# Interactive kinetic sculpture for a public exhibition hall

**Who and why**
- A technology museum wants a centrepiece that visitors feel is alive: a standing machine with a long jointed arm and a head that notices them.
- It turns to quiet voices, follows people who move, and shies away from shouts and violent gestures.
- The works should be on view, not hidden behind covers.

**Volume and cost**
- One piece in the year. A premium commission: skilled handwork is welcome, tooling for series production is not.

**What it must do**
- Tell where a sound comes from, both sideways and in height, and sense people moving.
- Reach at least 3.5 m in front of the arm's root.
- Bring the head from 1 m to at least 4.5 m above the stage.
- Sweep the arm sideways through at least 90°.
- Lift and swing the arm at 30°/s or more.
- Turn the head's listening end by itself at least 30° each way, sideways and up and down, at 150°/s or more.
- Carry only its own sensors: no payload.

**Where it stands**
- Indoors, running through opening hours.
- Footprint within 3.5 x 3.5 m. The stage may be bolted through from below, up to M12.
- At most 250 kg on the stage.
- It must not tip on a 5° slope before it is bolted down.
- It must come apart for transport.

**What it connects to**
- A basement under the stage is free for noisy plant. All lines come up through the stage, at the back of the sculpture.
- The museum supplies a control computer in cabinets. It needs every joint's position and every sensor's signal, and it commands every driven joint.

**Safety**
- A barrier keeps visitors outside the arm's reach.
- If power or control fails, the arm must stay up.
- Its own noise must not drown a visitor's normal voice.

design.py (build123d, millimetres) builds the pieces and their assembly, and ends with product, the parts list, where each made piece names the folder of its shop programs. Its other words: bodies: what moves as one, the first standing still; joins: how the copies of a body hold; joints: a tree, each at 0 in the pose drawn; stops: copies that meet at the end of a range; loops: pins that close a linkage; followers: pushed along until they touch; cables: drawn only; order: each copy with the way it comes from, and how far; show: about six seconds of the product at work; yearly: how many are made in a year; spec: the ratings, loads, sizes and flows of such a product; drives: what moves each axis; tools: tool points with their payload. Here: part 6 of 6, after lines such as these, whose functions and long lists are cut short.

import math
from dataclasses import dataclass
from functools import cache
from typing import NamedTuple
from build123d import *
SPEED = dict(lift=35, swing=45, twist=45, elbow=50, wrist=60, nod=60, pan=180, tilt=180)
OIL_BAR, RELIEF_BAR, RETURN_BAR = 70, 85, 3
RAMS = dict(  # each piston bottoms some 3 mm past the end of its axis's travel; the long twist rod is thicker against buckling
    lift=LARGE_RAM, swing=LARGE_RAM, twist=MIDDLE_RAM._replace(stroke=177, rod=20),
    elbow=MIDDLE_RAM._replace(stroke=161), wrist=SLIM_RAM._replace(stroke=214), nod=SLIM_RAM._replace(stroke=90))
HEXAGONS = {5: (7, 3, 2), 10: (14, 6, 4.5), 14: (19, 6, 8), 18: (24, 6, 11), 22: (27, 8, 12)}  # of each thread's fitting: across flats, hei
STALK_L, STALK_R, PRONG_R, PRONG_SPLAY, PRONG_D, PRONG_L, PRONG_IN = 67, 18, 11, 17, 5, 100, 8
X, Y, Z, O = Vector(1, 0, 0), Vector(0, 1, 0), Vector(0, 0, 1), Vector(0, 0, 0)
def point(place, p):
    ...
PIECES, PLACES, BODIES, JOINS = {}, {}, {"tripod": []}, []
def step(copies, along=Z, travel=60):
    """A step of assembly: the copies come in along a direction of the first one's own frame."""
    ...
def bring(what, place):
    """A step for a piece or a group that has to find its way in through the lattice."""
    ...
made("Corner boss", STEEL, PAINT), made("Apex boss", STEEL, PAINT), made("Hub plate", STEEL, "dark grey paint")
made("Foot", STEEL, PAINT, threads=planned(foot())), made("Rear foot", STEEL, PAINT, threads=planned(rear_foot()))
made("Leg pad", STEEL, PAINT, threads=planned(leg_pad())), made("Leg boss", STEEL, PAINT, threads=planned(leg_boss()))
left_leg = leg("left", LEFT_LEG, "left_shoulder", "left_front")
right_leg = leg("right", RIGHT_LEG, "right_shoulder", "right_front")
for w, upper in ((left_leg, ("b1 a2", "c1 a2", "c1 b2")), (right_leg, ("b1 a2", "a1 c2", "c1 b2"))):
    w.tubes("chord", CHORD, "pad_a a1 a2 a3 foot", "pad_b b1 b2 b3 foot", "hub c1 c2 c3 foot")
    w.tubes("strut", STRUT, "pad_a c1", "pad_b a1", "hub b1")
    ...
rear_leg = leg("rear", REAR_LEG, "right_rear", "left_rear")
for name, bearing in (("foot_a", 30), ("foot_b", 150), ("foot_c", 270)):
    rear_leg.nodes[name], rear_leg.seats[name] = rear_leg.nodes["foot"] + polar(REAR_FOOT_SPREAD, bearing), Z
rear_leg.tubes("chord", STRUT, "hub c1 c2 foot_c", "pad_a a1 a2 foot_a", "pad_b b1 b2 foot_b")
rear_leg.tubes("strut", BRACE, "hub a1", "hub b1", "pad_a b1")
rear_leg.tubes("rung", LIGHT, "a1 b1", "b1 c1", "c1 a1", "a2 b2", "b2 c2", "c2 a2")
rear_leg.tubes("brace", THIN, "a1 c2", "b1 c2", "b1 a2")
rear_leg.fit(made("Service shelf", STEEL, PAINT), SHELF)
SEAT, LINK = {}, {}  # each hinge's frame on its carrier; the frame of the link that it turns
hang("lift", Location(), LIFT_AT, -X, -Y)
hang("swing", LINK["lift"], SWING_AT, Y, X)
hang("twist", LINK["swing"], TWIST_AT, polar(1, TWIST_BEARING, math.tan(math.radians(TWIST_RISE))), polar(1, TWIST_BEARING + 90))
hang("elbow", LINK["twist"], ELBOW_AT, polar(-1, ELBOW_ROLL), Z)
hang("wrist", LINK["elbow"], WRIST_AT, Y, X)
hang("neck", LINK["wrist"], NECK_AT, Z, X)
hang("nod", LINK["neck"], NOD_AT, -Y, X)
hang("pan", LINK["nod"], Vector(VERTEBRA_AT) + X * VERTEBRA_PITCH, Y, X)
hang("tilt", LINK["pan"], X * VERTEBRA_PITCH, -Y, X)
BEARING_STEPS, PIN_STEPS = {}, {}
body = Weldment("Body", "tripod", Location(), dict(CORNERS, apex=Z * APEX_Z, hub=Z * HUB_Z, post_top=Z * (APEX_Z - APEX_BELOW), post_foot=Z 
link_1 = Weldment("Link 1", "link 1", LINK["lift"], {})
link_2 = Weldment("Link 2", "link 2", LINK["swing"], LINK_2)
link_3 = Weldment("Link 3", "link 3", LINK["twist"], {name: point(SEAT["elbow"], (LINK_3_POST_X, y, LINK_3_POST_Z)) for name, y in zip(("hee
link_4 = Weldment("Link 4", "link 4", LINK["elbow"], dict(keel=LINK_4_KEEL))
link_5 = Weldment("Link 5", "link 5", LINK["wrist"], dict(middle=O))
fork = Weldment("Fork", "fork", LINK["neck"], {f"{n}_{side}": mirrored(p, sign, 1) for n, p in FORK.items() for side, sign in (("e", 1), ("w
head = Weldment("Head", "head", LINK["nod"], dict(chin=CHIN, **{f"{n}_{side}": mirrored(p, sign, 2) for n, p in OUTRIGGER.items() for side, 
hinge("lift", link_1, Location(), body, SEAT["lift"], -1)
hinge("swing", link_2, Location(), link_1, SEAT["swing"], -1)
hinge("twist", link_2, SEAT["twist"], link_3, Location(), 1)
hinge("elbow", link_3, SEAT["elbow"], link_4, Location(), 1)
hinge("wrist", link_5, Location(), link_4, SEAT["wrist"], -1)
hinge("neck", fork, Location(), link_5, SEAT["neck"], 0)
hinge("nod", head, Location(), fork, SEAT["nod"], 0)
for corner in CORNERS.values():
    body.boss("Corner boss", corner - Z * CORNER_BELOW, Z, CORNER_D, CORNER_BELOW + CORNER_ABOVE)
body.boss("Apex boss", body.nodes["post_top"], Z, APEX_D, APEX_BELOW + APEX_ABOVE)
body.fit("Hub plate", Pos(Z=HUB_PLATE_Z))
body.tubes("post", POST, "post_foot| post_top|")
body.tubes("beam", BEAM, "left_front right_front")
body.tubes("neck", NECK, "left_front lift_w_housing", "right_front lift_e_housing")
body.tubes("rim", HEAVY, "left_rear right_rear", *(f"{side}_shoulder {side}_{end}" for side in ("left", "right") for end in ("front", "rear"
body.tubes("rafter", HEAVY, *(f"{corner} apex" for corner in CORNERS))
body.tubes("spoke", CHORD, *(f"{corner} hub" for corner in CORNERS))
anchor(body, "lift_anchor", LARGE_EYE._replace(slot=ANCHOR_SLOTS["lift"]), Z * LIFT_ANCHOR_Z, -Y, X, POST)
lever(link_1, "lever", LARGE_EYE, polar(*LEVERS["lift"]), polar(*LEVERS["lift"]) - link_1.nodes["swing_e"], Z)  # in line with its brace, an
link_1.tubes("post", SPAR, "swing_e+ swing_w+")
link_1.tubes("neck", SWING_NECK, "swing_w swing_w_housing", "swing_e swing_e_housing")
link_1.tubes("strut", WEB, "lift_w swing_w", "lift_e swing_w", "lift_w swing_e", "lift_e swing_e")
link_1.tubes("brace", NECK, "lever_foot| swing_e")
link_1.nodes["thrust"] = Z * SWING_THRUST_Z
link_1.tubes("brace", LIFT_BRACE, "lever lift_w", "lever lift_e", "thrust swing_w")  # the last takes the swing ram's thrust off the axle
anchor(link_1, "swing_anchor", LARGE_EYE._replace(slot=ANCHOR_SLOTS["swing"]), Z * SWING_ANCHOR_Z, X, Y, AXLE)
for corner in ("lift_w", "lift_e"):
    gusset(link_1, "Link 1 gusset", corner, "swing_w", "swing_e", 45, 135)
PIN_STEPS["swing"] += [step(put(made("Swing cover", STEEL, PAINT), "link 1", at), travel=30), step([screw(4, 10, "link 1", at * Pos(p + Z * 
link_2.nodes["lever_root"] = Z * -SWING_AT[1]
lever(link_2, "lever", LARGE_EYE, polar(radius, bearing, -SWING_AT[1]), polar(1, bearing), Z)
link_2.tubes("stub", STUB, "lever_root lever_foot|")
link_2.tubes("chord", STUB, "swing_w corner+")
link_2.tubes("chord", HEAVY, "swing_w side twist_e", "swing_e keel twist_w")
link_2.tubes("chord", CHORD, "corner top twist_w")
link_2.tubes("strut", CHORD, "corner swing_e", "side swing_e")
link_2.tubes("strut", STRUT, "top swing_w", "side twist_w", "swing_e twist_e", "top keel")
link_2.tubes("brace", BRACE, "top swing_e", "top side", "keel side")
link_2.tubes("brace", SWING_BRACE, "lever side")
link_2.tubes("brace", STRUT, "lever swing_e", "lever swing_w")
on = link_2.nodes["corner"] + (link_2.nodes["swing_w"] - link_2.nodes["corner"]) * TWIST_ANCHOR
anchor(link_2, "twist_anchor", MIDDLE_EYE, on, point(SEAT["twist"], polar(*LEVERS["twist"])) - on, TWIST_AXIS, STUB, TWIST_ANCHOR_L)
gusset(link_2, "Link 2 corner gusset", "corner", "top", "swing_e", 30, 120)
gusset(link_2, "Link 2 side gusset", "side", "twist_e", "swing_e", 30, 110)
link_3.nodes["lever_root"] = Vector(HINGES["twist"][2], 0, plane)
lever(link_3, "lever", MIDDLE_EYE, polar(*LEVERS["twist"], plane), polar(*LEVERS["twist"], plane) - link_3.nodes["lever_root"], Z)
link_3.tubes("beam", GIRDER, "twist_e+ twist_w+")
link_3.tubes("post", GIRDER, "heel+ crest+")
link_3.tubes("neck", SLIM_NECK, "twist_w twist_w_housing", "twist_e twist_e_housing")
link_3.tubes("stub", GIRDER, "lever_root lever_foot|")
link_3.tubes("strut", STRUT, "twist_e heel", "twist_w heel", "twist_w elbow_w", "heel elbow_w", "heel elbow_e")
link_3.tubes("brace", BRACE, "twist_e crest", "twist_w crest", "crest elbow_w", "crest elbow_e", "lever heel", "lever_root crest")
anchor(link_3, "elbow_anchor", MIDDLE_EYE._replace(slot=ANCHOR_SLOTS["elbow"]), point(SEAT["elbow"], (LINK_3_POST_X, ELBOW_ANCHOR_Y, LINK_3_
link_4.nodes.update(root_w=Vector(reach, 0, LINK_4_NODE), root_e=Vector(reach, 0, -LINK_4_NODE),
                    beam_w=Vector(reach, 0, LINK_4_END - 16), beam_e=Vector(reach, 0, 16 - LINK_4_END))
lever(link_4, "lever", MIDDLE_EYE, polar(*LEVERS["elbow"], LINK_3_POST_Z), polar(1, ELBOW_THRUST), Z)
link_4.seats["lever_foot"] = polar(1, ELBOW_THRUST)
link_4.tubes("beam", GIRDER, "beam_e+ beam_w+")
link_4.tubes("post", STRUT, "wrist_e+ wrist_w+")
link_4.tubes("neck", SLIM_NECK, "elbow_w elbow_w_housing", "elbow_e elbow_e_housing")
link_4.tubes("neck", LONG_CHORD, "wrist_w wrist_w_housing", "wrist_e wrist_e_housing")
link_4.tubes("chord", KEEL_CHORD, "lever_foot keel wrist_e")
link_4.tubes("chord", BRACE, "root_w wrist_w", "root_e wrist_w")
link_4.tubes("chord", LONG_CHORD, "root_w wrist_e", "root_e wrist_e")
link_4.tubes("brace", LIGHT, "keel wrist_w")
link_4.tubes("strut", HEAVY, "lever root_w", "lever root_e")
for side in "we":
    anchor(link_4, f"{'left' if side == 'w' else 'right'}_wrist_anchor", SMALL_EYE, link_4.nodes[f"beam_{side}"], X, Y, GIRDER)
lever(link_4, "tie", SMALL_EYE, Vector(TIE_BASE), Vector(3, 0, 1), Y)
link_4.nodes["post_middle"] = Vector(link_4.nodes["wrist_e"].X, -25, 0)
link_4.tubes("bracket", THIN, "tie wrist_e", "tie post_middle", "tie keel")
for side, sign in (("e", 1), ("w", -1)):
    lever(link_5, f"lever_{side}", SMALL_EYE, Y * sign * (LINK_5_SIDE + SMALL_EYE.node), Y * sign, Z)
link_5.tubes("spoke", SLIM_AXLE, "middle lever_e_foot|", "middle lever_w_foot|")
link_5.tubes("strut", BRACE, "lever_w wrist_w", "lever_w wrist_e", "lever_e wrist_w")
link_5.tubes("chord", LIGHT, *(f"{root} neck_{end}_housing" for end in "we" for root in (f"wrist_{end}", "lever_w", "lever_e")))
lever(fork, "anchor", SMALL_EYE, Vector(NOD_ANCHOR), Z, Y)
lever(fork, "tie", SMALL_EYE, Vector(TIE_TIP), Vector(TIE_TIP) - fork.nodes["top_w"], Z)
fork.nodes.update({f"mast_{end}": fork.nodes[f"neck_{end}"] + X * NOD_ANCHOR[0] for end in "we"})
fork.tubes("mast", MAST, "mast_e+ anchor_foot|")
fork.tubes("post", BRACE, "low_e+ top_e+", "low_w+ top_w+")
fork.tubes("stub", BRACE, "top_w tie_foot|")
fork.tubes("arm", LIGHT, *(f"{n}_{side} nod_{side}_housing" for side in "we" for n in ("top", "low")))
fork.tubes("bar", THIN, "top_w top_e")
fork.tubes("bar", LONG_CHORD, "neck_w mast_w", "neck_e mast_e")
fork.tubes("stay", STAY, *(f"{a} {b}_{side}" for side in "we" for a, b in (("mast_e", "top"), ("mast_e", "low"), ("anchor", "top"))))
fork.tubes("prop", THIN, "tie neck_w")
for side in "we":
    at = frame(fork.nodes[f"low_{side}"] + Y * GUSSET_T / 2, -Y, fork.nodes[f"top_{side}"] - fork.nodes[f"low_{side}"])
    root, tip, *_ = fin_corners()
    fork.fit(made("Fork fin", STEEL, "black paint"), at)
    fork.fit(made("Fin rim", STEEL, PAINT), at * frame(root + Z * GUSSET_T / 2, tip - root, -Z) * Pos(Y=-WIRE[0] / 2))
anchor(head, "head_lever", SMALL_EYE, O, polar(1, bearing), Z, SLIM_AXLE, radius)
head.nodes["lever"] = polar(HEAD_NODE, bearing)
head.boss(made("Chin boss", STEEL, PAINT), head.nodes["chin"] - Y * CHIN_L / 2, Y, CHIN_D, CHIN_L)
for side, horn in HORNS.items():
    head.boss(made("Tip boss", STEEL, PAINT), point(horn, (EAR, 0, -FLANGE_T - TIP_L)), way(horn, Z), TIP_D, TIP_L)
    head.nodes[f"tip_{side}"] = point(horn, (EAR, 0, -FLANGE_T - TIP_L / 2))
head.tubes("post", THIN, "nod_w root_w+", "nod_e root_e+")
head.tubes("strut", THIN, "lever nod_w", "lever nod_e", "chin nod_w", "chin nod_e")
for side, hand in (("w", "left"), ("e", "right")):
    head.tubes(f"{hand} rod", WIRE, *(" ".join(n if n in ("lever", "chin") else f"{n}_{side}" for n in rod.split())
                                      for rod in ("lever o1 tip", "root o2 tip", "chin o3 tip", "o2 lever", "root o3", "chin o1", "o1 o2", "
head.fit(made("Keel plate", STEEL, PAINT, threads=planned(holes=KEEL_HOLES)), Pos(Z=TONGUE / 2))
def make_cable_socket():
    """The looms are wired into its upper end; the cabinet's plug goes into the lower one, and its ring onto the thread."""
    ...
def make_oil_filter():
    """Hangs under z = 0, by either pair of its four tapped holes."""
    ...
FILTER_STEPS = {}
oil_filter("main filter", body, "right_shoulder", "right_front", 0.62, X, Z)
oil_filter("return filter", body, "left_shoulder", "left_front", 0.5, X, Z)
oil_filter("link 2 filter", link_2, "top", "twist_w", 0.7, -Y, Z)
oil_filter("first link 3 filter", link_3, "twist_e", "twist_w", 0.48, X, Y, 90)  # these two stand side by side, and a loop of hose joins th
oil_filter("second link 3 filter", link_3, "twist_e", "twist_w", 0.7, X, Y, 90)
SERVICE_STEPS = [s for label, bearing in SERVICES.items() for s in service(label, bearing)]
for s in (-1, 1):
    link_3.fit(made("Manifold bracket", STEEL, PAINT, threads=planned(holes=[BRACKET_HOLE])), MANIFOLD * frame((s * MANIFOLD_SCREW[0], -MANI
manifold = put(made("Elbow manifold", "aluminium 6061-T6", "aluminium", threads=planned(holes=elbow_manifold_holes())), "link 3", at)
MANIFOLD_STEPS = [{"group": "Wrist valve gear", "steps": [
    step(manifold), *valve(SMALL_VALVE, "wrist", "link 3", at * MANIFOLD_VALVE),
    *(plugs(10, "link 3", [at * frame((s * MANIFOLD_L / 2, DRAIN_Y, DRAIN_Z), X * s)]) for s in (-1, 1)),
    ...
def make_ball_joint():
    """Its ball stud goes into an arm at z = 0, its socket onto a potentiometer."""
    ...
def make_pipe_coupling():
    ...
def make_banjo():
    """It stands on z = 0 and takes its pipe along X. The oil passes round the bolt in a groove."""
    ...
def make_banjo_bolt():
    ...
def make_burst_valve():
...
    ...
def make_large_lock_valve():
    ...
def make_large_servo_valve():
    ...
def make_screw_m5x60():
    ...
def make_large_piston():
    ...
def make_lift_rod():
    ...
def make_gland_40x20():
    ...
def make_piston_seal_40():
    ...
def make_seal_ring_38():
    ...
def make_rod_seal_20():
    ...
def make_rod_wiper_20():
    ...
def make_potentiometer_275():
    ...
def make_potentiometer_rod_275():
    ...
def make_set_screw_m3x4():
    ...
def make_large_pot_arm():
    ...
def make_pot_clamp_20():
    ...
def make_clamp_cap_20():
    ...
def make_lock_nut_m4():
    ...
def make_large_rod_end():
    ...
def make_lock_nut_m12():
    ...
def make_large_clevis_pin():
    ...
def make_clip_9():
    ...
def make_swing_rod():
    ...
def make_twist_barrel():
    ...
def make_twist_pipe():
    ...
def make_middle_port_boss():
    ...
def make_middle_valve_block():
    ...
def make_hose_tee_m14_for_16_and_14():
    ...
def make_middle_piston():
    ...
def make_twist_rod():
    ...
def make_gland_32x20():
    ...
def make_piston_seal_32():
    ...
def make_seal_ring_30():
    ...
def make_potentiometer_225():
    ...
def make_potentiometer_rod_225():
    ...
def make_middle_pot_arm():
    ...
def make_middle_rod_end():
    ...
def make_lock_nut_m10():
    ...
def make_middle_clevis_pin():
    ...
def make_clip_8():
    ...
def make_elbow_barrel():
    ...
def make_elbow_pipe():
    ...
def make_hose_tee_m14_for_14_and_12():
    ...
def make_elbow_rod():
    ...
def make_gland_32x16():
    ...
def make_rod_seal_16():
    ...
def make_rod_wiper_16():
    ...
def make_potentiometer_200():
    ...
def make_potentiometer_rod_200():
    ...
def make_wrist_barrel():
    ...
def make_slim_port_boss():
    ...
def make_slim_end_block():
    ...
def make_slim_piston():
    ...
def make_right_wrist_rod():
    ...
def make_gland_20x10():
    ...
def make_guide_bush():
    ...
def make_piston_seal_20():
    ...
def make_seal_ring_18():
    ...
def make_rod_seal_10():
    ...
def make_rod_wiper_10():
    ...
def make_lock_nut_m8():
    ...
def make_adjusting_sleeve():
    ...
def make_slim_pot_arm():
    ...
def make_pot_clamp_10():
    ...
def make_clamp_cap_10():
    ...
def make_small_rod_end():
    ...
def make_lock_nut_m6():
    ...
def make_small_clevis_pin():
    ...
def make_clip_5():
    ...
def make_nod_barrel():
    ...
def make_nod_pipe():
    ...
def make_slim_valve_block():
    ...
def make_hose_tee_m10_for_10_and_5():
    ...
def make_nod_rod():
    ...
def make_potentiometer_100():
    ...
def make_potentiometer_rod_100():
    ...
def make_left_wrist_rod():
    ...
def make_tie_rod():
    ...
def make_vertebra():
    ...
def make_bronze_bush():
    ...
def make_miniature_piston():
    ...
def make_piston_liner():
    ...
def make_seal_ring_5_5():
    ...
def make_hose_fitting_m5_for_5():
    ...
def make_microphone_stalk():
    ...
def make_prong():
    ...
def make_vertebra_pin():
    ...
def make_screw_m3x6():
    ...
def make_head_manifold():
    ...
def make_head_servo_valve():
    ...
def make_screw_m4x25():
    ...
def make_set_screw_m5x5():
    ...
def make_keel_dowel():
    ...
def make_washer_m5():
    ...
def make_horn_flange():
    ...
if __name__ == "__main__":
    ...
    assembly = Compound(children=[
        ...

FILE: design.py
        *[at * make_link_2_strut_3() for at in PLACES["Link 2 strut 3"]],  # Link 2 strut 3
        *[at * make_link_2_strut_4() for at in PLACES["Link 2 strut 4"]],  # Link 2 strut 4
        *[at * make_link_2_strut_5() for at in PLACES["Link 2 strut 5"]],  # Link 2 strut 5
        *[at * make_link_2_strut_6() for at in PLACES["Link 2 strut 6"]],  # Link 2 strut 6
        *[at * make_link_2_brace_1() for at in PLACES["Link 2 brace 1"]],  # Link 2 brace 1
        *[at * make_link_2_brace_2() for at in PLACES["Link 2 brace 2"]],  # Link 2 brace 2
        *[at * make_link_2_brace_3() for at in PLACES["Link 2 brace 3"]],  # Link 2 brace 3
        *[at * make_link_2_brace_4() for at in PLACES["Link 2 brace 4"]],  # Link 2 brace 4
        *[at * make_link_2_brace_5() for at in PLACES["Link 2 brace 5"]],  # Link 2 brace 5
        *[at * make_link_2_brace_6() for at in PLACES["Link 2 brace 6"]],  # Link 2 brace 6
        *[at * make_twist_anchor() for at in PLACES["Twist anchor"]],  # Twist anchor
        *[at * make_link_2_corner_gusset() for at in PLACES["Link 2 corner gusset"]],  # Link 2 corner gusset
        *[at * make_link_2_side_gusset() for at in PLACES["Link 2 side gusset"]],  # Link 2 side gusset
        *[at * make_middle_clevis() for at in PLACES["Middle clevis"]],  # Middle clevis
        *[at * make_tube_cap_32() for at in PLACES["Tube cap 32"]],  # Tube cap 32

        *[at * make_link_3_beam_1() for at in PLACES["Link 3 beam 1"]],  # Link 3 beam 1
        *[at * make_link_3_post_1() for at in PLACES["Link 3 post 1"]],  # Link 3 post 1
        *[at * make_link_3_neck_1() for at in PLACES["Link 3 neck 1"]],  # Link 3 neck 1
        *[at * make_link_3_stub_1() for at in PLACES["Link 3 stub 1"]],  # Link 3 stub 1
        *[at * make_link_3_strut_1() for at in PLACES["Link 3 strut 1"]],  # Link 3 strut 1
        *[at * make_link_3_strut_2() for at in PLACES["Link 3 strut 2"]],  # Link 3 strut 2
        *[at * make_link_3_strut_3() for at in PLACES["Link 3 strut 3"]],  # Link 3 strut 3
        *[at * make_link_3_strut_4() for at in PLACES["Link 3 strut 4"]],  # Link 3 strut 4
        *[at * make_link_3_strut_5() for at in PLACES["Link 3 strut 5"]],  # Link 3 strut 5
        *[at * make_link_3_brace_1() for at in PLACES["Link 3 brace 1"]],  # Link 3 brace 1
        *[at * make_link_3_brace_2() for at in PLACES["Link 3 brace 2"]],  # Link 3 brace 2
        *[at * make_link_3_brace_3() for at in PLACES["Link 3 brace 3"]],  # Link 3 brace 3
        *[at * make_link_3_brace_4() for at in PLACES["Link 3 brace 4"]],  # Link 3 brace 4
        *[at * make_link_3_brace_5() for at in PLACES["Link 3 brace 5"]],  # Link 3 brace 5
        *[at * make_link_3_brace_6() for at in PLACES["Link 3 brace 6"]],  # Link 3 brace 6
        *[at * make_elbow_anchor() for at in PLACES["Elbow anchor"]],  # Elbow anchor
        *[at * make_link_4_beam_1() for at in PLACES["Link 4 beam 1"]],  # Link 4 beam 1
        *[at * make_tube_cap_20() for at in PLACES["Tube cap 20"]],  # Tube cap 20
        *[at * make_link_4_post_1() for at in PLACES["Link 4 post 1"]],  # Link 4 post 1
        *[at * make_link_4_neck_3() for at in PLACES["Link 4 neck 3"]],  # Link 4 neck 3
        *[at * make_link_4_chord_1() for at in PLACES["Link 4 chord 1"]],  # Link 4 chord 1
        *[at * make_link_4_chord_2() for at in PLACES["Link 4 chord 2"]],  # Link 4 chord 2
        *[at * make_link_4_chord_3() for at in PLACES["Link 4 chord 3"]],  # Link 4 chord 3
        *[at * make_link_4_chord_4() for at in PLACES["Link 4 chord 4"]],  # Link 4 chord 4
        *[at * make_link_4_chord_5() for at in PLACES["Link 4 chord 5"]],  # Link 4 chord 5
        *[at * make_link_4_chord_6() for at in PLACES["Link 4 chord 6"]],  # Link 4 chord 6
        *[at * make_link_4_brace_1() for at in PLACES["Link 4 brace 1"]],  # Link 4 brace 1
        *[at * make_link_4_strut_1() for at in PLACES["Link 4 strut 1"]],  # Link 4 strut 1
        *[at * make_link_4_strut_2() for at in PLACES["Link 4 strut 2"]],  # Link 4 strut 2
        *[at * make_wrist_anchor() for at in PLACES["Wrist anchor"]],  # Wrist anchor
        *[at * make_small_clevis() for at in PLACES["Small clevis"]],  # Small clevis
        *[at * make_link_4_bracket_1() for at in PLACES["Link 4 bracket 1"]],  # Link 4 bracket 1
        *[at * make_link_4_bracket_2() for at in PLACES["Link 4 bracket 2"]],  # Link 4 bracket 2
        *[at * make_link_4_bracket_3() for at in PLACES["Link 4 bracket 3"]],  # Link 4 bracket 3
        *[at * make_link_5_spoke_1() for at in PLACES["Link 5 spoke 1"]],  # Link 5 spoke 1
        *[at * make_link_5_strut_1() for at in PLACES["Link 5 strut 1"]],  # Link 5 strut 1
        *[at * make_link_5_chord_1() for at in PLACES["Link 5 chord 1"]],  # Link 5 chord 1
        *[at * make_link_5_chord_2() for at in PLACES["Link 5 chord 2"]],  # Link 5 chord 2
        *[at * make_link_5_chord_3() for at in PLACES["Link 5 chord 3"]],  # Link 5 chord 3
        *[at * make_link_5_chord_4() for at in PLACES["Link 5 chord 4"]],  # Link 5 chord 4
        *[at * make_link_5_chord_5() for at in PLACES["Link 5 chord 5"]],  # Link 5 chord 5
        *[at * make_link_5_chord_6() for at in PLACES["Link 5 chord 6"]],  # Link 5 chord 6
        *[at * make_tube_cap_22() for at in PLACES["Tube cap 22"]],  # Tube cap 22
        *[at * make_fork_mast_1() for at in PLACES["Fork mast 1"]],  # Fork mast 1
        *[at * make_tube_cap_16() for at in PLACES["Tube cap 16"]],  # Tube cap 16
        *[at * make_fork_post_1() for at in PLACES["Fork post 1"]],  # Fork post 1
        *[at * make_fork_stub_1() for at in PLACES["Fork stub 1"]],  # Fork stub 1
        *[at * make_fork_arm_1() for at in PLACES["Fork arm 1"]],  # Fork arm 1
        *[at * make_fork_arm_2() for at in PLACES["Fork arm 2"]],  # Fork arm 2
        *[at * make_fork_bar_1() for at in PLACES["Fork bar 1"]],  # Fork bar 1
        *[at * make_fork_bar_2() for at in PLACES["Fork bar 2"]],  # Fork bar 2
        *[at * make_fork_stay_1() for at in PLACES["Fork stay 1"]],  # Fork stay 1
        *[at * make_fork_stay_2() for at in PLACES["Fork stay 2"]],  # Fork stay 2
        *[at * make_fork_stay_3() for at in PLACES["Fork stay 3"]],  # Fork stay 3
        *[at * make_fork_stay_4() for at in PLACES["Fork stay 4"]],  # Fork stay 4
        *[at * make_fork_stay_5() for at in PLACES["Fork stay 5"]],  # Fork stay 5
        *[at * make_fork_stay_6() for at in PLACES["Fork stay 6"]],  # Fork stay 6
        *[at * make_fork_prop_1() for at in PLACES["Fork prop 1"]],  # Fork prop 1
        *[at * make_fork_fin() for at in PLACES["Fork fin"]],  # Fork fin
        *[at * make_fin_rim() for at in PLACES["Fin rim"]],  # Fin rim
        *[at * make_head_lever() for at in PLACES["Head lever"]],  # Head lever
        *[at * make_chin_boss() for at in PLACES["Chin boss"]],  # Chin boss
        *[at * make_tip_boss() for at in PLACES["Tip boss"]],  # Tip boss
        *[at * make_tube_cap_12() for at in PLACES["Tube cap 12"]],  # Tube cap 12
        *[at * make_head_post_1() for at in PLACES["Head post 1"]],  # Head post 1
        *[at * make_head_strut_1() for at in PLACES["Head strut 1"]],  # Head strut 1
        *[at * make_head_strut_3() for at in PLACES["Head strut 3"]],  # Head strut 3
        *[at * make_head_strut_4() for at in PLACES["Head strut 4"]],  # Head strut 4
        *[at * make_head_left_rod_1() for at in PLACES["Head left rod 1"]],  # Head left rod 1
        *[at * make_head_left_rod_2() for at in PLACES["Head left rod 2"]],  # Head left rod 2
        *[at * make_head_left_rod_3() for at in PLACES["Head left rod 3"]],  # Head left rod 3
        *[at * make_head_left_rod_4() for at in PLACES["Head left rod 4"]],  # Head left rod 4
        *[at * make_head_left_rod_5() for at in PLACES["Head left rod 5"]],  # Head left rod 5
        *[at * make_head_left_rod_6() for at in PLACES["Head left rod 6"]],  # Head left rod 6
        *[at * make_head_left_rod_7() for at in PLACES["Head left rod 7"]],  # Head left rod 7
        *[at * make_head_left_rod_8() for at in PLACES["Head left rod 8"]],  # Head left rod 8
        *[at * make_head_left_rod_9() for at in PLACES["Head left rod 9"]],  # Head left rod 9
        *[at * make_head_left_rod_10() for at in PLACES["Head left rod 10"]],  # Head left rod 10
        *[at * make_head_left_rod_11() for at in PLACES["Head left rod 11"]],  # Head left rod 11
        *[at * make_head_left_rod_12() for at in PLACES["Head left rod 12"]],  # Head left rod 12
        *[at * make_head_left_rod_13() for at in PLACES["Head left rod 13"]],  # Head left rod 13
        *[at * make_head_right_rod_7() for at in PLACES["Head right rod 7"]],  # Head right rod 7
        *[at * make_head_right_rod_9() for at in PLACES["Head right rod 9"]],  # Head right rod 9
        *[at * make_head_right_rod_12() for at in PLACES["Head right rod 12"]],  # Head right rod 12
        *[at * make_keel_plate() for at in PLACES["Keel plate"]],  # Keel plate
        *[at * make_filter_tab() for at in PLACES["Filter tab"]],  # Filter tab
        *[at * make_oil_filter() for at in PLACES["Oil filter"]],  # Oil filter
        *[at * make_hose_fitting_m18_for_19() for at in PLACES["Hose fitting M18 for 19"]],  # Hose fitting M18 for 19
        *[at * make_hose_fitting_m18_for_16() for at in PLACES["Hose fitting M18 for 16"]],  # Hose fitting M18 for 16
        *[at * make_screw_m6x16() for at in PLACES["Screw M6x16"]],  # Screw M6x16
        *[at * make_hose_fitting_m18_for_14() for at in PLACES["Hose fitting M18 for 14"]],  # Hose fitting M18 for 14
        *[at * make_hose_coupling() for at in PLACES["Hose coupling"]],  # Hose coupling
        *[at * make_bulkhead_nut_m22() for at in PLACES["Bulkhead nut M22"]],  # Bulkhead nut M22
        *[at * make_cable_socket() for at in PLACES["Cable socket"]],  # Cable socket
        *[at * make_manifold_bracket() for at in PLACES["Manifold bracket"]],  # Manifold bracket
        *[at * make_elbow_manifold() for at in PLACES["Elbow manifold"]],  # Elbow manifold
        *[at * make_lock_valve() for at in PLACES["Lock valve"]],  # Lock valve
        *[at * make_servo_valve() for at in PLACES["Servo valve"]],  # Servo valve
        *[at * make_screw_m4x50() for at in PLACES["Screw M4x50"]],  # Screw M4x50
        *[at * make_set_screw_m10x10() for at in PLACES["Set screw M10x10"]],  # Set screw M10x10
        *[at * make_hose_tee_m10_for_12_and_10() for at in PLACES["Hose tee M10 for 12 and 10"]],  # Hose tee M10 for 12 and 10
        *[at * make_hose_fitting_m10_for_8() for at in PLACES["Hose fitting M10 for 8"]],  # Hose fitting M10 for 8
        *[at * make_hose_elbow_m10_for_12() for at in PLACES["Hose elbow M10 for 12"]],  # Hose elbow M10 for 12
        *[at * make_large_barrel() for at in PLACES["Large barrel"]],  # Large barrel
        *[at * make_large_port_boss() for at in PLACES["Large port boss"]],  # Large port boss
        *[at * make_cushion_ring() for at in PLACES["Cushion ring"]],  # Cushion ring
        *[at * make_large_valve_block() for at in PLACES["Large valve block"]],  # Large valve block
        *[at * make_large_pipe() for at in PLACES["Large pipe"]],  # Large pipe
        *[at * make_pipe_coupling() for at in PLACES["Pipe coupling"]],  # Pipe coupling
        *[at * make_banjo() for at in PLACES["Banjo"]],  # Banjo
        *[at * make_banjo_bolt() for at in PLACES["Banjo bolt"]],  # Banjo bolt
        *[at * make_hose_tee_m14_for_16_and_16() for at in PLACES["Hose tee M14 for 16 and 16"]],  # Hose tee M14 for 16 and 16
        *[at * make_large_lock_valve() for at in PLACES["Large lock valve"]],  # Large lock valve
        *[at * make_large_servo_valve() for at in PLACES["Large servo valve"]],  # Large servo valve
        *[at * make_screw_m5x60() for at in PLACES["Screw M5x60"]],  # Screw M5x60
        *[at * make_large_piston() for at in PLACES["Large piston"]],  # Large piston
        *[at * make_lift_rod() for at in PLACES["Lift rod"]],  # Lift rod
        *[at * make_gland_40x20() for at in PLACES["Gland 40x20"]],  # Gland 40x20
        *[at * make_piston_seal_40() for at in PLACES["Piston seal 40"]],  # Piston seal 40
        *[at * make_seal_ring_38() for at in PLACES["Seal ring 38"]],  # Seal ring 38
        *[at * make_rod_seal_20() for at in PLACES["Rod seal 20"]],  # Rod seal 20
        *[at * make_rod_wiper_20() for at in PLACES["Rod wiper 20"]],  # Rod wiper 20
        *[at * make_potentiometer_275() for at in PLACES["Potentiometer 275"]],  # Potentiometer 275
        *[at * make_potentiometer_rod_275() for at in PLACES["Potentiometer rod 275"]],  # Potentiometer rod 275
        *[at * make_set_screw_m3x4() for at in PLACES["Set screw M3x4"]],  # Set screw M3x4
        *[at * make_large_pot_arm() for at in PLACES["Large pot arm"]],  # Large pot arm
        *[at * make_pot_clamp_20() for at in PLACES["Pot clamp 20"]],  # Pot clamp 20
        *[at * make_clamp_cap_20() for at in PLACES["Clamp cap 20"]],  # Clamp cap 20
        *[at * make_ball_joint() for at in PLACES["Ball joint"]],  # Ball joint
        *[at * make_lock_nut_m4() for at in PLACES["Lock nut M4"]],  # Lock nut M4
        *[at * make_large_rod_end() for at in PLACES["Large rod end"]],  # Large rod end
        *[at * make_lock_nut_m12() for at in PLACES["Lock nut M12"]],  # Lock nut M12
        *[at * make_large_clevis_pin() for at in PLACES["Large clevis pin"]],  # Large clevis pin
        *[at * make_clip_9() for at in PLACES["Clip 9"]],  # Clip 9
        *[at * make_swing_rod() for at in PLACES["Swing rod"]],  # Swing rod
        *[at * make_twist_barrel() for at in PLACES["Twist barrel"]],  # Twist barrel
        *[at * make_twist_pipe() for at in PLACES["Twist pipe"]],  # Twist pipe
        *[at * make_middle_port_boss() for at in PLACES["Middle port boss"]],  # Middle port boss
        *[at * make_middle_valve_block() for at in PLACES["Middle valve block"]],  # Middle valve block
        *[at * make_hose_tee_m14_for_16_and_14() for at in PLACES["Hose tee M14 for 16 and 14"]],  # Hose tee M14 for 16 and 14
        *[at * make_middle_piston() for at in PLACES["Middle piston"]],  # Middle piston
        *[at * make_twist_rod() for at in PLACES["Twist rod"]],  # Twist rod
        *[at * make_gland_32x20() for at in PLACES["Gland 32x20"]],  # Gland 32x20
        *[at * make_piston_seal_32() for at in PLACES["Piston seal 32"]],  # Piston seal 32
        *[at * make_seal_ring_30() for at in PLACES["Seal ring 30"]],  # Seal ring 30
        *[at * make_potentiometer_225() for at in PLACES["Potentiometer 225"]],  # Potentiometer 225
        *[at * make_potentiometer_rod_225() for at in PLACES["Potentiometer rod 225"]],  # Potentiometer rod 225
        *[at * make_middle_pot_arm() for at in PLACES["Middle pot arm"]],  # Middle pot arm
        *[at * make_middle_rod_end() for at in PLACES["Middle rod end"]],  # Middle rod end
        *[at * make_lock_nut_m10() for at in PLACES["Lock nut M10"]],  # Lock nut M10
        *[at * make_middle_clevis_pin() for at in PLACES["Middle clevis pin"]],  # Middle clevis pin
        *[at * make_clip_8() for at in PLACES["Clip 8"]],  # Clip 8
        *[at * make_elbow_barrel() for at in PLACES["Elbow barrel"]],  # Elbow barrel
        *[at * make_elbow_pipe() for at in PLACES["Elbow pipe"]],  # Elbow pipe
        *[at * make_hose_tee_m14_for_14_and_12() for at in PLACES["Hose tee M14 for 14 and 12"]],  # Hose tee M14 for 14 and 12
        *[at * make_elbow_rod() for at in PLACES["Elbow rod"]],  # Elbow rod
        *[at * make_gland_32x16() for at in PLACES["Gland 32x16"]],  # Gland 32x16
        *[at * make_rod_seal_16() for at in PLACES["Rod seal 16"]],  # Rod seal 16
        *[at * make_rod_wiper_16() for at in PLACES["Rod wiper 16"]],  # Rod wiper 16
        *[at * make_potentiometer_200() for at in PLACES["Potentiometer 200"]],  # Potentiometer 200
        *[at * make_potentiometer_rod_200() for at in PLACES["Potentiometer rod 200"]],  # Potentiometer rod 200
        *[at * make_wrist_barrel() for at in PLACES["Wrist barrel"]],  # Wrist barrel
        *[at * make_slim_port_boss() for at in PLACES["Slim port boss"]],  # Slim port boss
        *[at * make_slim_end_block() for at in PLACES["Slim end block"]],  # Slim end block
        *[at * make_burst_valve() for at in PLACES["Burst valve"]],  # Burst valve
        *[at * make_slim_piston() for at in PLACES["Slim piston"]],  # Slim piston
        *[at * make_right_wrist_rod() for at in PLACES["Right wrist rod"]],  # Right wrist rod
        *[at * make_gland_20x10() for at in PLACES["Gland 20x10"]],  # Gland 20x10
        *[at * make_guide_bush() for at in PLACES["Guide bush"]],  # Guide bush
        *[at * make_piston_seal_20() for at in PLACES["Piston seal 20"]],  # Piston seal 20
        *[at * make_seal_ring_18() for at in PLACES["Seal ring 18"]],  # Seal ring 18
        *[at * make_rod_seal_10() for at in PLACES["Rod seal 10"]],  # Rod seal 10
        *[at * make_rod_wiper_10() for at in PLACES["Rod wiper 10"]],  # Rod wiper 10
        *[at * make_lock_nut_m8() for at in PLACES["Lock nut M8"]],  # Lock nut M8
        *[at * make_adjusting_sleeve() for at in PLACES["Adjusting sleeve"]],  # Adjusting sleeve
        *[at * make_slim_pot_arm() for at in PLACES["Slim pot arm"]],  # Slim pot arm
        *[at * make_pot_clamp_10() for at in PLACES["Pot clamp 10"]],  # Pot clamp 10
        *[at * make_clamp_cap_10() for at in PLACES["Clamp cap 10"]],  # Clamp cap 10
        *[at * make_small_rod_end() for at in PLACES["Small rod end"]],  # Small rod end
        *[at * make_lock_nut_m6() for at in PLACES["Lock nut M6"]],  # Lock nut M6
        *[at * make_small_clevis_pin() for at in PLACES["Small clevis pin"]],  # Small clevis pin
        *[at * make_clip_5() for at in PLACES["Clip 5"]],  # Clip 5
        *[at * make_nod_barrel() for at in PLACES["Nod barrel"]],  # Nod barrel
        *[at * make_nod_pipe() for at in PLACES["Nod pipe"]],  # Nod pipe
        *[at * make_slim_valve_block() for at in PLACES["Slim valve block"]],  # Slim valve block
        *[at * make_hose_tee_m10_for_10_and_5() for at in PLACES["Hose tee M10 for 10 and 5"]],  # Hose tee M10 for 10 and 5
        *[at * make_nod_rod() for at in PLACES["Nod rod"]],  # Nod rod
        *[at * make_potentiometer_100() for at in PLACES["Potentiometer 100"]],  # Potentiometer 100
        *[at * make_potentiometer_rod_100() for at in PLACES["Potentiometer rod 100"]],  # Potentiometer rod 100
        *[at * make_left_wrist_rod() for at in PLACES["Left wrist rod"]],  # Left wrist rod
        *[at * make_tie_rod() for at in PLACES["Tie rod"]],  # Tie rod
        *[at * make_vertebra() for at in PLACES["Vertebra"]],  # Vertebra
        *[at * make_wear_pad() for at in PLACES["Wear pad"]],  # Wear pad
        *[at * make_bronze_bush() for at in PLACES["Bronze bush"]],  # Bronze bush
        *[at * make_miniature_piston() for at in PLACES["Miniature piston"]],  # Miniature piston
        *[at * make_piston_liner() for at in PLACES["Piston liner"]],  # Piston liner
        *[at * make_seal_ring_5_5() for at in PLACES["Seal ring 5.5"]],  # Seal ring 5.5
        *[at * make_hose_fitting_m5_for_5() for at in PLACES["Hose fitting M5 for 5"]],  # Hose fitting M5 for 5
        *[at * make_microphone_stalk() for at in PLACES["Microphone stalk"]],  # Microphone stalk
        *[at * make_prong() for at in PLACES["Prong"]],  # Prong
        *[at * make_microphone() for at in PLACES["Microphone"]],  # Microphone
        *[at * make_vertebra_pin() for at in PLACES["Vertebra pin"]],  # Vertebra pin
        *[at * make_head_potentiometer_body() for at in PLACES["Head potentiometer body"]],  # Head potentiometer body
        *[at * make_head_potentiometer_rotor() for at in PLACES["Head potentiometer rotor"]],  # Head potentiometer rotor
        *[at * make_screw_m3x6() for at in PLACES["Screw M3x6"]],  # Screw M3x6
        *[at * make_head_manifold() for at in PLACES["Head manifold"]],  # Head manifold
        *[at * make_head_servo_valve() for at in PLACES["Head servo valve"]],  # Head servo valve

        *[at * make_screw_m4x25() for at in PLACES["Screw M4x25"]],  # Screw M4x25
        *[at * make_set_screw_m5x5() for at in PLACES["Set screw M5x5"]],  # Set screw M5x5
        *[at * make_standoff() for at in PLACES["Standoff"]],  # Standoff
        *[at * make_clip_post() for at in PLACES["Clip post"]],  # Clip post
        *[at * make_loom_clip() for at in PLACES["Loom clip"]],  # Loom clip
        *[at * make_keel_dowel() for at in PLACES["Keel dowel"]],  # Keel dowel
        *[at * make_microphone_amplifier() for at in PLACES["Microphone amplifier"]],  # Microphone amplifier
        *[at * make_washer_m5() for at in PLACES["Washer M5"]],  # Washer M5
        *[at * make_horn_flange() for at in PLACES["Horn flange"]],  # Horn flange
        *[at * make_horn_half() for at in PLACES["Horn half"]],  # Horn half
        *[at * make_radar_unit() for at in PLACES["Radar unit"]],  # Radar unit
    ])


ORDER = []
for part, bolts in ((rear_leg, []), (left_leg, []), (right_leg, []), (body, rear_leg.bolts + left_leg.bolts + right_leg.bolts)):
    ORDER += [part.steps(), bring("@" + part.title, part.place), *(step(bolt, travel=52 if bolt.startswith("Screw M10x50") else 70) for bolt in bolts)]
ORDER += [*SERVICE_STEPS, *FILTER_STEPS["Body"]]
for joint, part, titles in (("lift", link_1, ["Lift"]), ("swing", link_2, ["Swing"]), ("twist", link_3, ["Twist"]), ("elbow", link_4, ["Elbow"]),
                            ("wrist", link_5, ["Right wrist", "Left wrist"]), ("neck", fork, ["Tie"]), ("nod", head, ["Nod"])):
    link = part.steps()
    outer = joint in ("twist", "elbow")  # there the link that comes in carries the bearings
    link["steps"] += BEARING_STEPS[joint] * outer + FILTER_STEPS.get(part.title, [])
    ORDER += [s for title in titles for s in RAM_STEPS[title][0]]
    ORDER += [*BEARING_STEPS[joint] * (not outer), link, bring("@" + part.title, part.place), *PIN_STEPS[joint]]
    ORDER += [s for title in titles for s in RAM_STEPS[title][1]]
    ORDER += MANIFOLD_STEPS * (part is link_3)
ORDER += HEAD_STEPS


def move(seconds, **angles):
    return {"move": {drive.slide: drive.stroke(angles.get(axis, 0)) for axis, drive in DRIVES.items()}, "seconds": seconds}


def oil_way(first, second, bar):
    """The passage between two M10 fittings, from just inside the one's tail to the other's. Their studs are its narrowest place."""
    ends = [tuple(p - heading * 2) for _, p, heading in (tail(first), tail(second))]
    return {"of": "oil", "bar": bar, "in": ends[0], "out": ends[1], "bore": HEXAGONS[10][2]}


STARTLED = dict(lift=32, swing=-45, twist=-30, elbow=30, wrist=-25, nod=-50)
product = {
    "name": "The an interactive hydraulic sculpture",
    "yearly": 1,
    # It stands by itself, to 10 degrees of tilt at the least. The stage, the three M12 bolts from under it and the barrier round the arm's reach are left out
    "pieces": PIECES,
    "bodies": BODIES,
    "joins": JOINS,
    "joints": JOINTS,
    "stops": STOPS,
    "loops": LOOPS,
    "followers": FOLLOWERS,
    # Rated at the pump's pressure on the piston's lesser area; the peak is at that of the relief and shock valves. The arm's brakes are its lock valves.
    #   Only drillings and steel pipe lie between each of them and its ram; the wrist's two rams, which hoses feed, have hose-burst valves in their ports.
    #   The controller keeps the head off the floor and the legs, and slows each axis before its ends; should it fail, cushions stop lift and swing.
    "drives": [{"joint": d.slide, "by": d.by, "rated": round(d.area * OIL_BAR / 10), "peak": round(d.area * RELIEF_BAR / 10), "speed": round(d.lever * math.radians(SPEED[axis])), "brake": axis in RAMS}
               for axis, d in DRIVES.items()],
    "tools": [{"on": SPINE["stalk"], "at": tuple(point(LINK["tilt"], X * (STALK_L + PRONG_L))), "payload_kg": 0}],
    # Oil: 70 bar, 40 L/min from the pump unit in the basement, by the pressure inlet and four filters to the P port of all eight servo valves;
    #   back from their T ports by the return filter. The stop button, a power cut, or an axis that strays from its command stops the pump and dumps its
    #   accumulator there: the lock valves shut, the arm slips to rest on its shock valves, and stays where it is.
    # Power loom, from the interface cabinet: +-40 mA to the coils of each arm valve, a cable each. Its middle cable goes to the amplifier board with
    #   12 V, 20 mA for the amplifiers, 8 V, 300 mA for the two radars over a return of their own, and +-40 mA for each head valve; the board hands them on.
    # Signal loom, screened, to the cabinet's converters: 5 V, 1 mA and the wiper of each arm potentiometer, a cable each. Its middle cable comes from
    #   the board with the four microphones and the two radars, all amplified there, their signal ground, and the two head potentiometers with their return.
    # No mains comes up here. The cabinet fuses each rail, and the power socket's shell earths the frame.
    "cables": cables(),
    "order": ORDER,
    "show": [move(0.7, pan=-30, tilt=20),
             move(1.5, swing=-60, twist=-10, wrist=20, nod=-15),
             move(1.4, **STARTLED),
             move(0.6, **STARTLED, pan=30, tilt=-25),
             move(1.8)],
    "spec": {"grams": 185000,
             "loads": [{"in": drive.by[0], "bar": RELIEF_BAR} for drive in DRIVES.values()],  # one supply feeds every cylinder, in the head as in the arm
             "flows": [oil_way(f"wrist top {side}", "wrist T", RETURN_BAR) for side in "we"]},  # the wrist rams' two drains
}
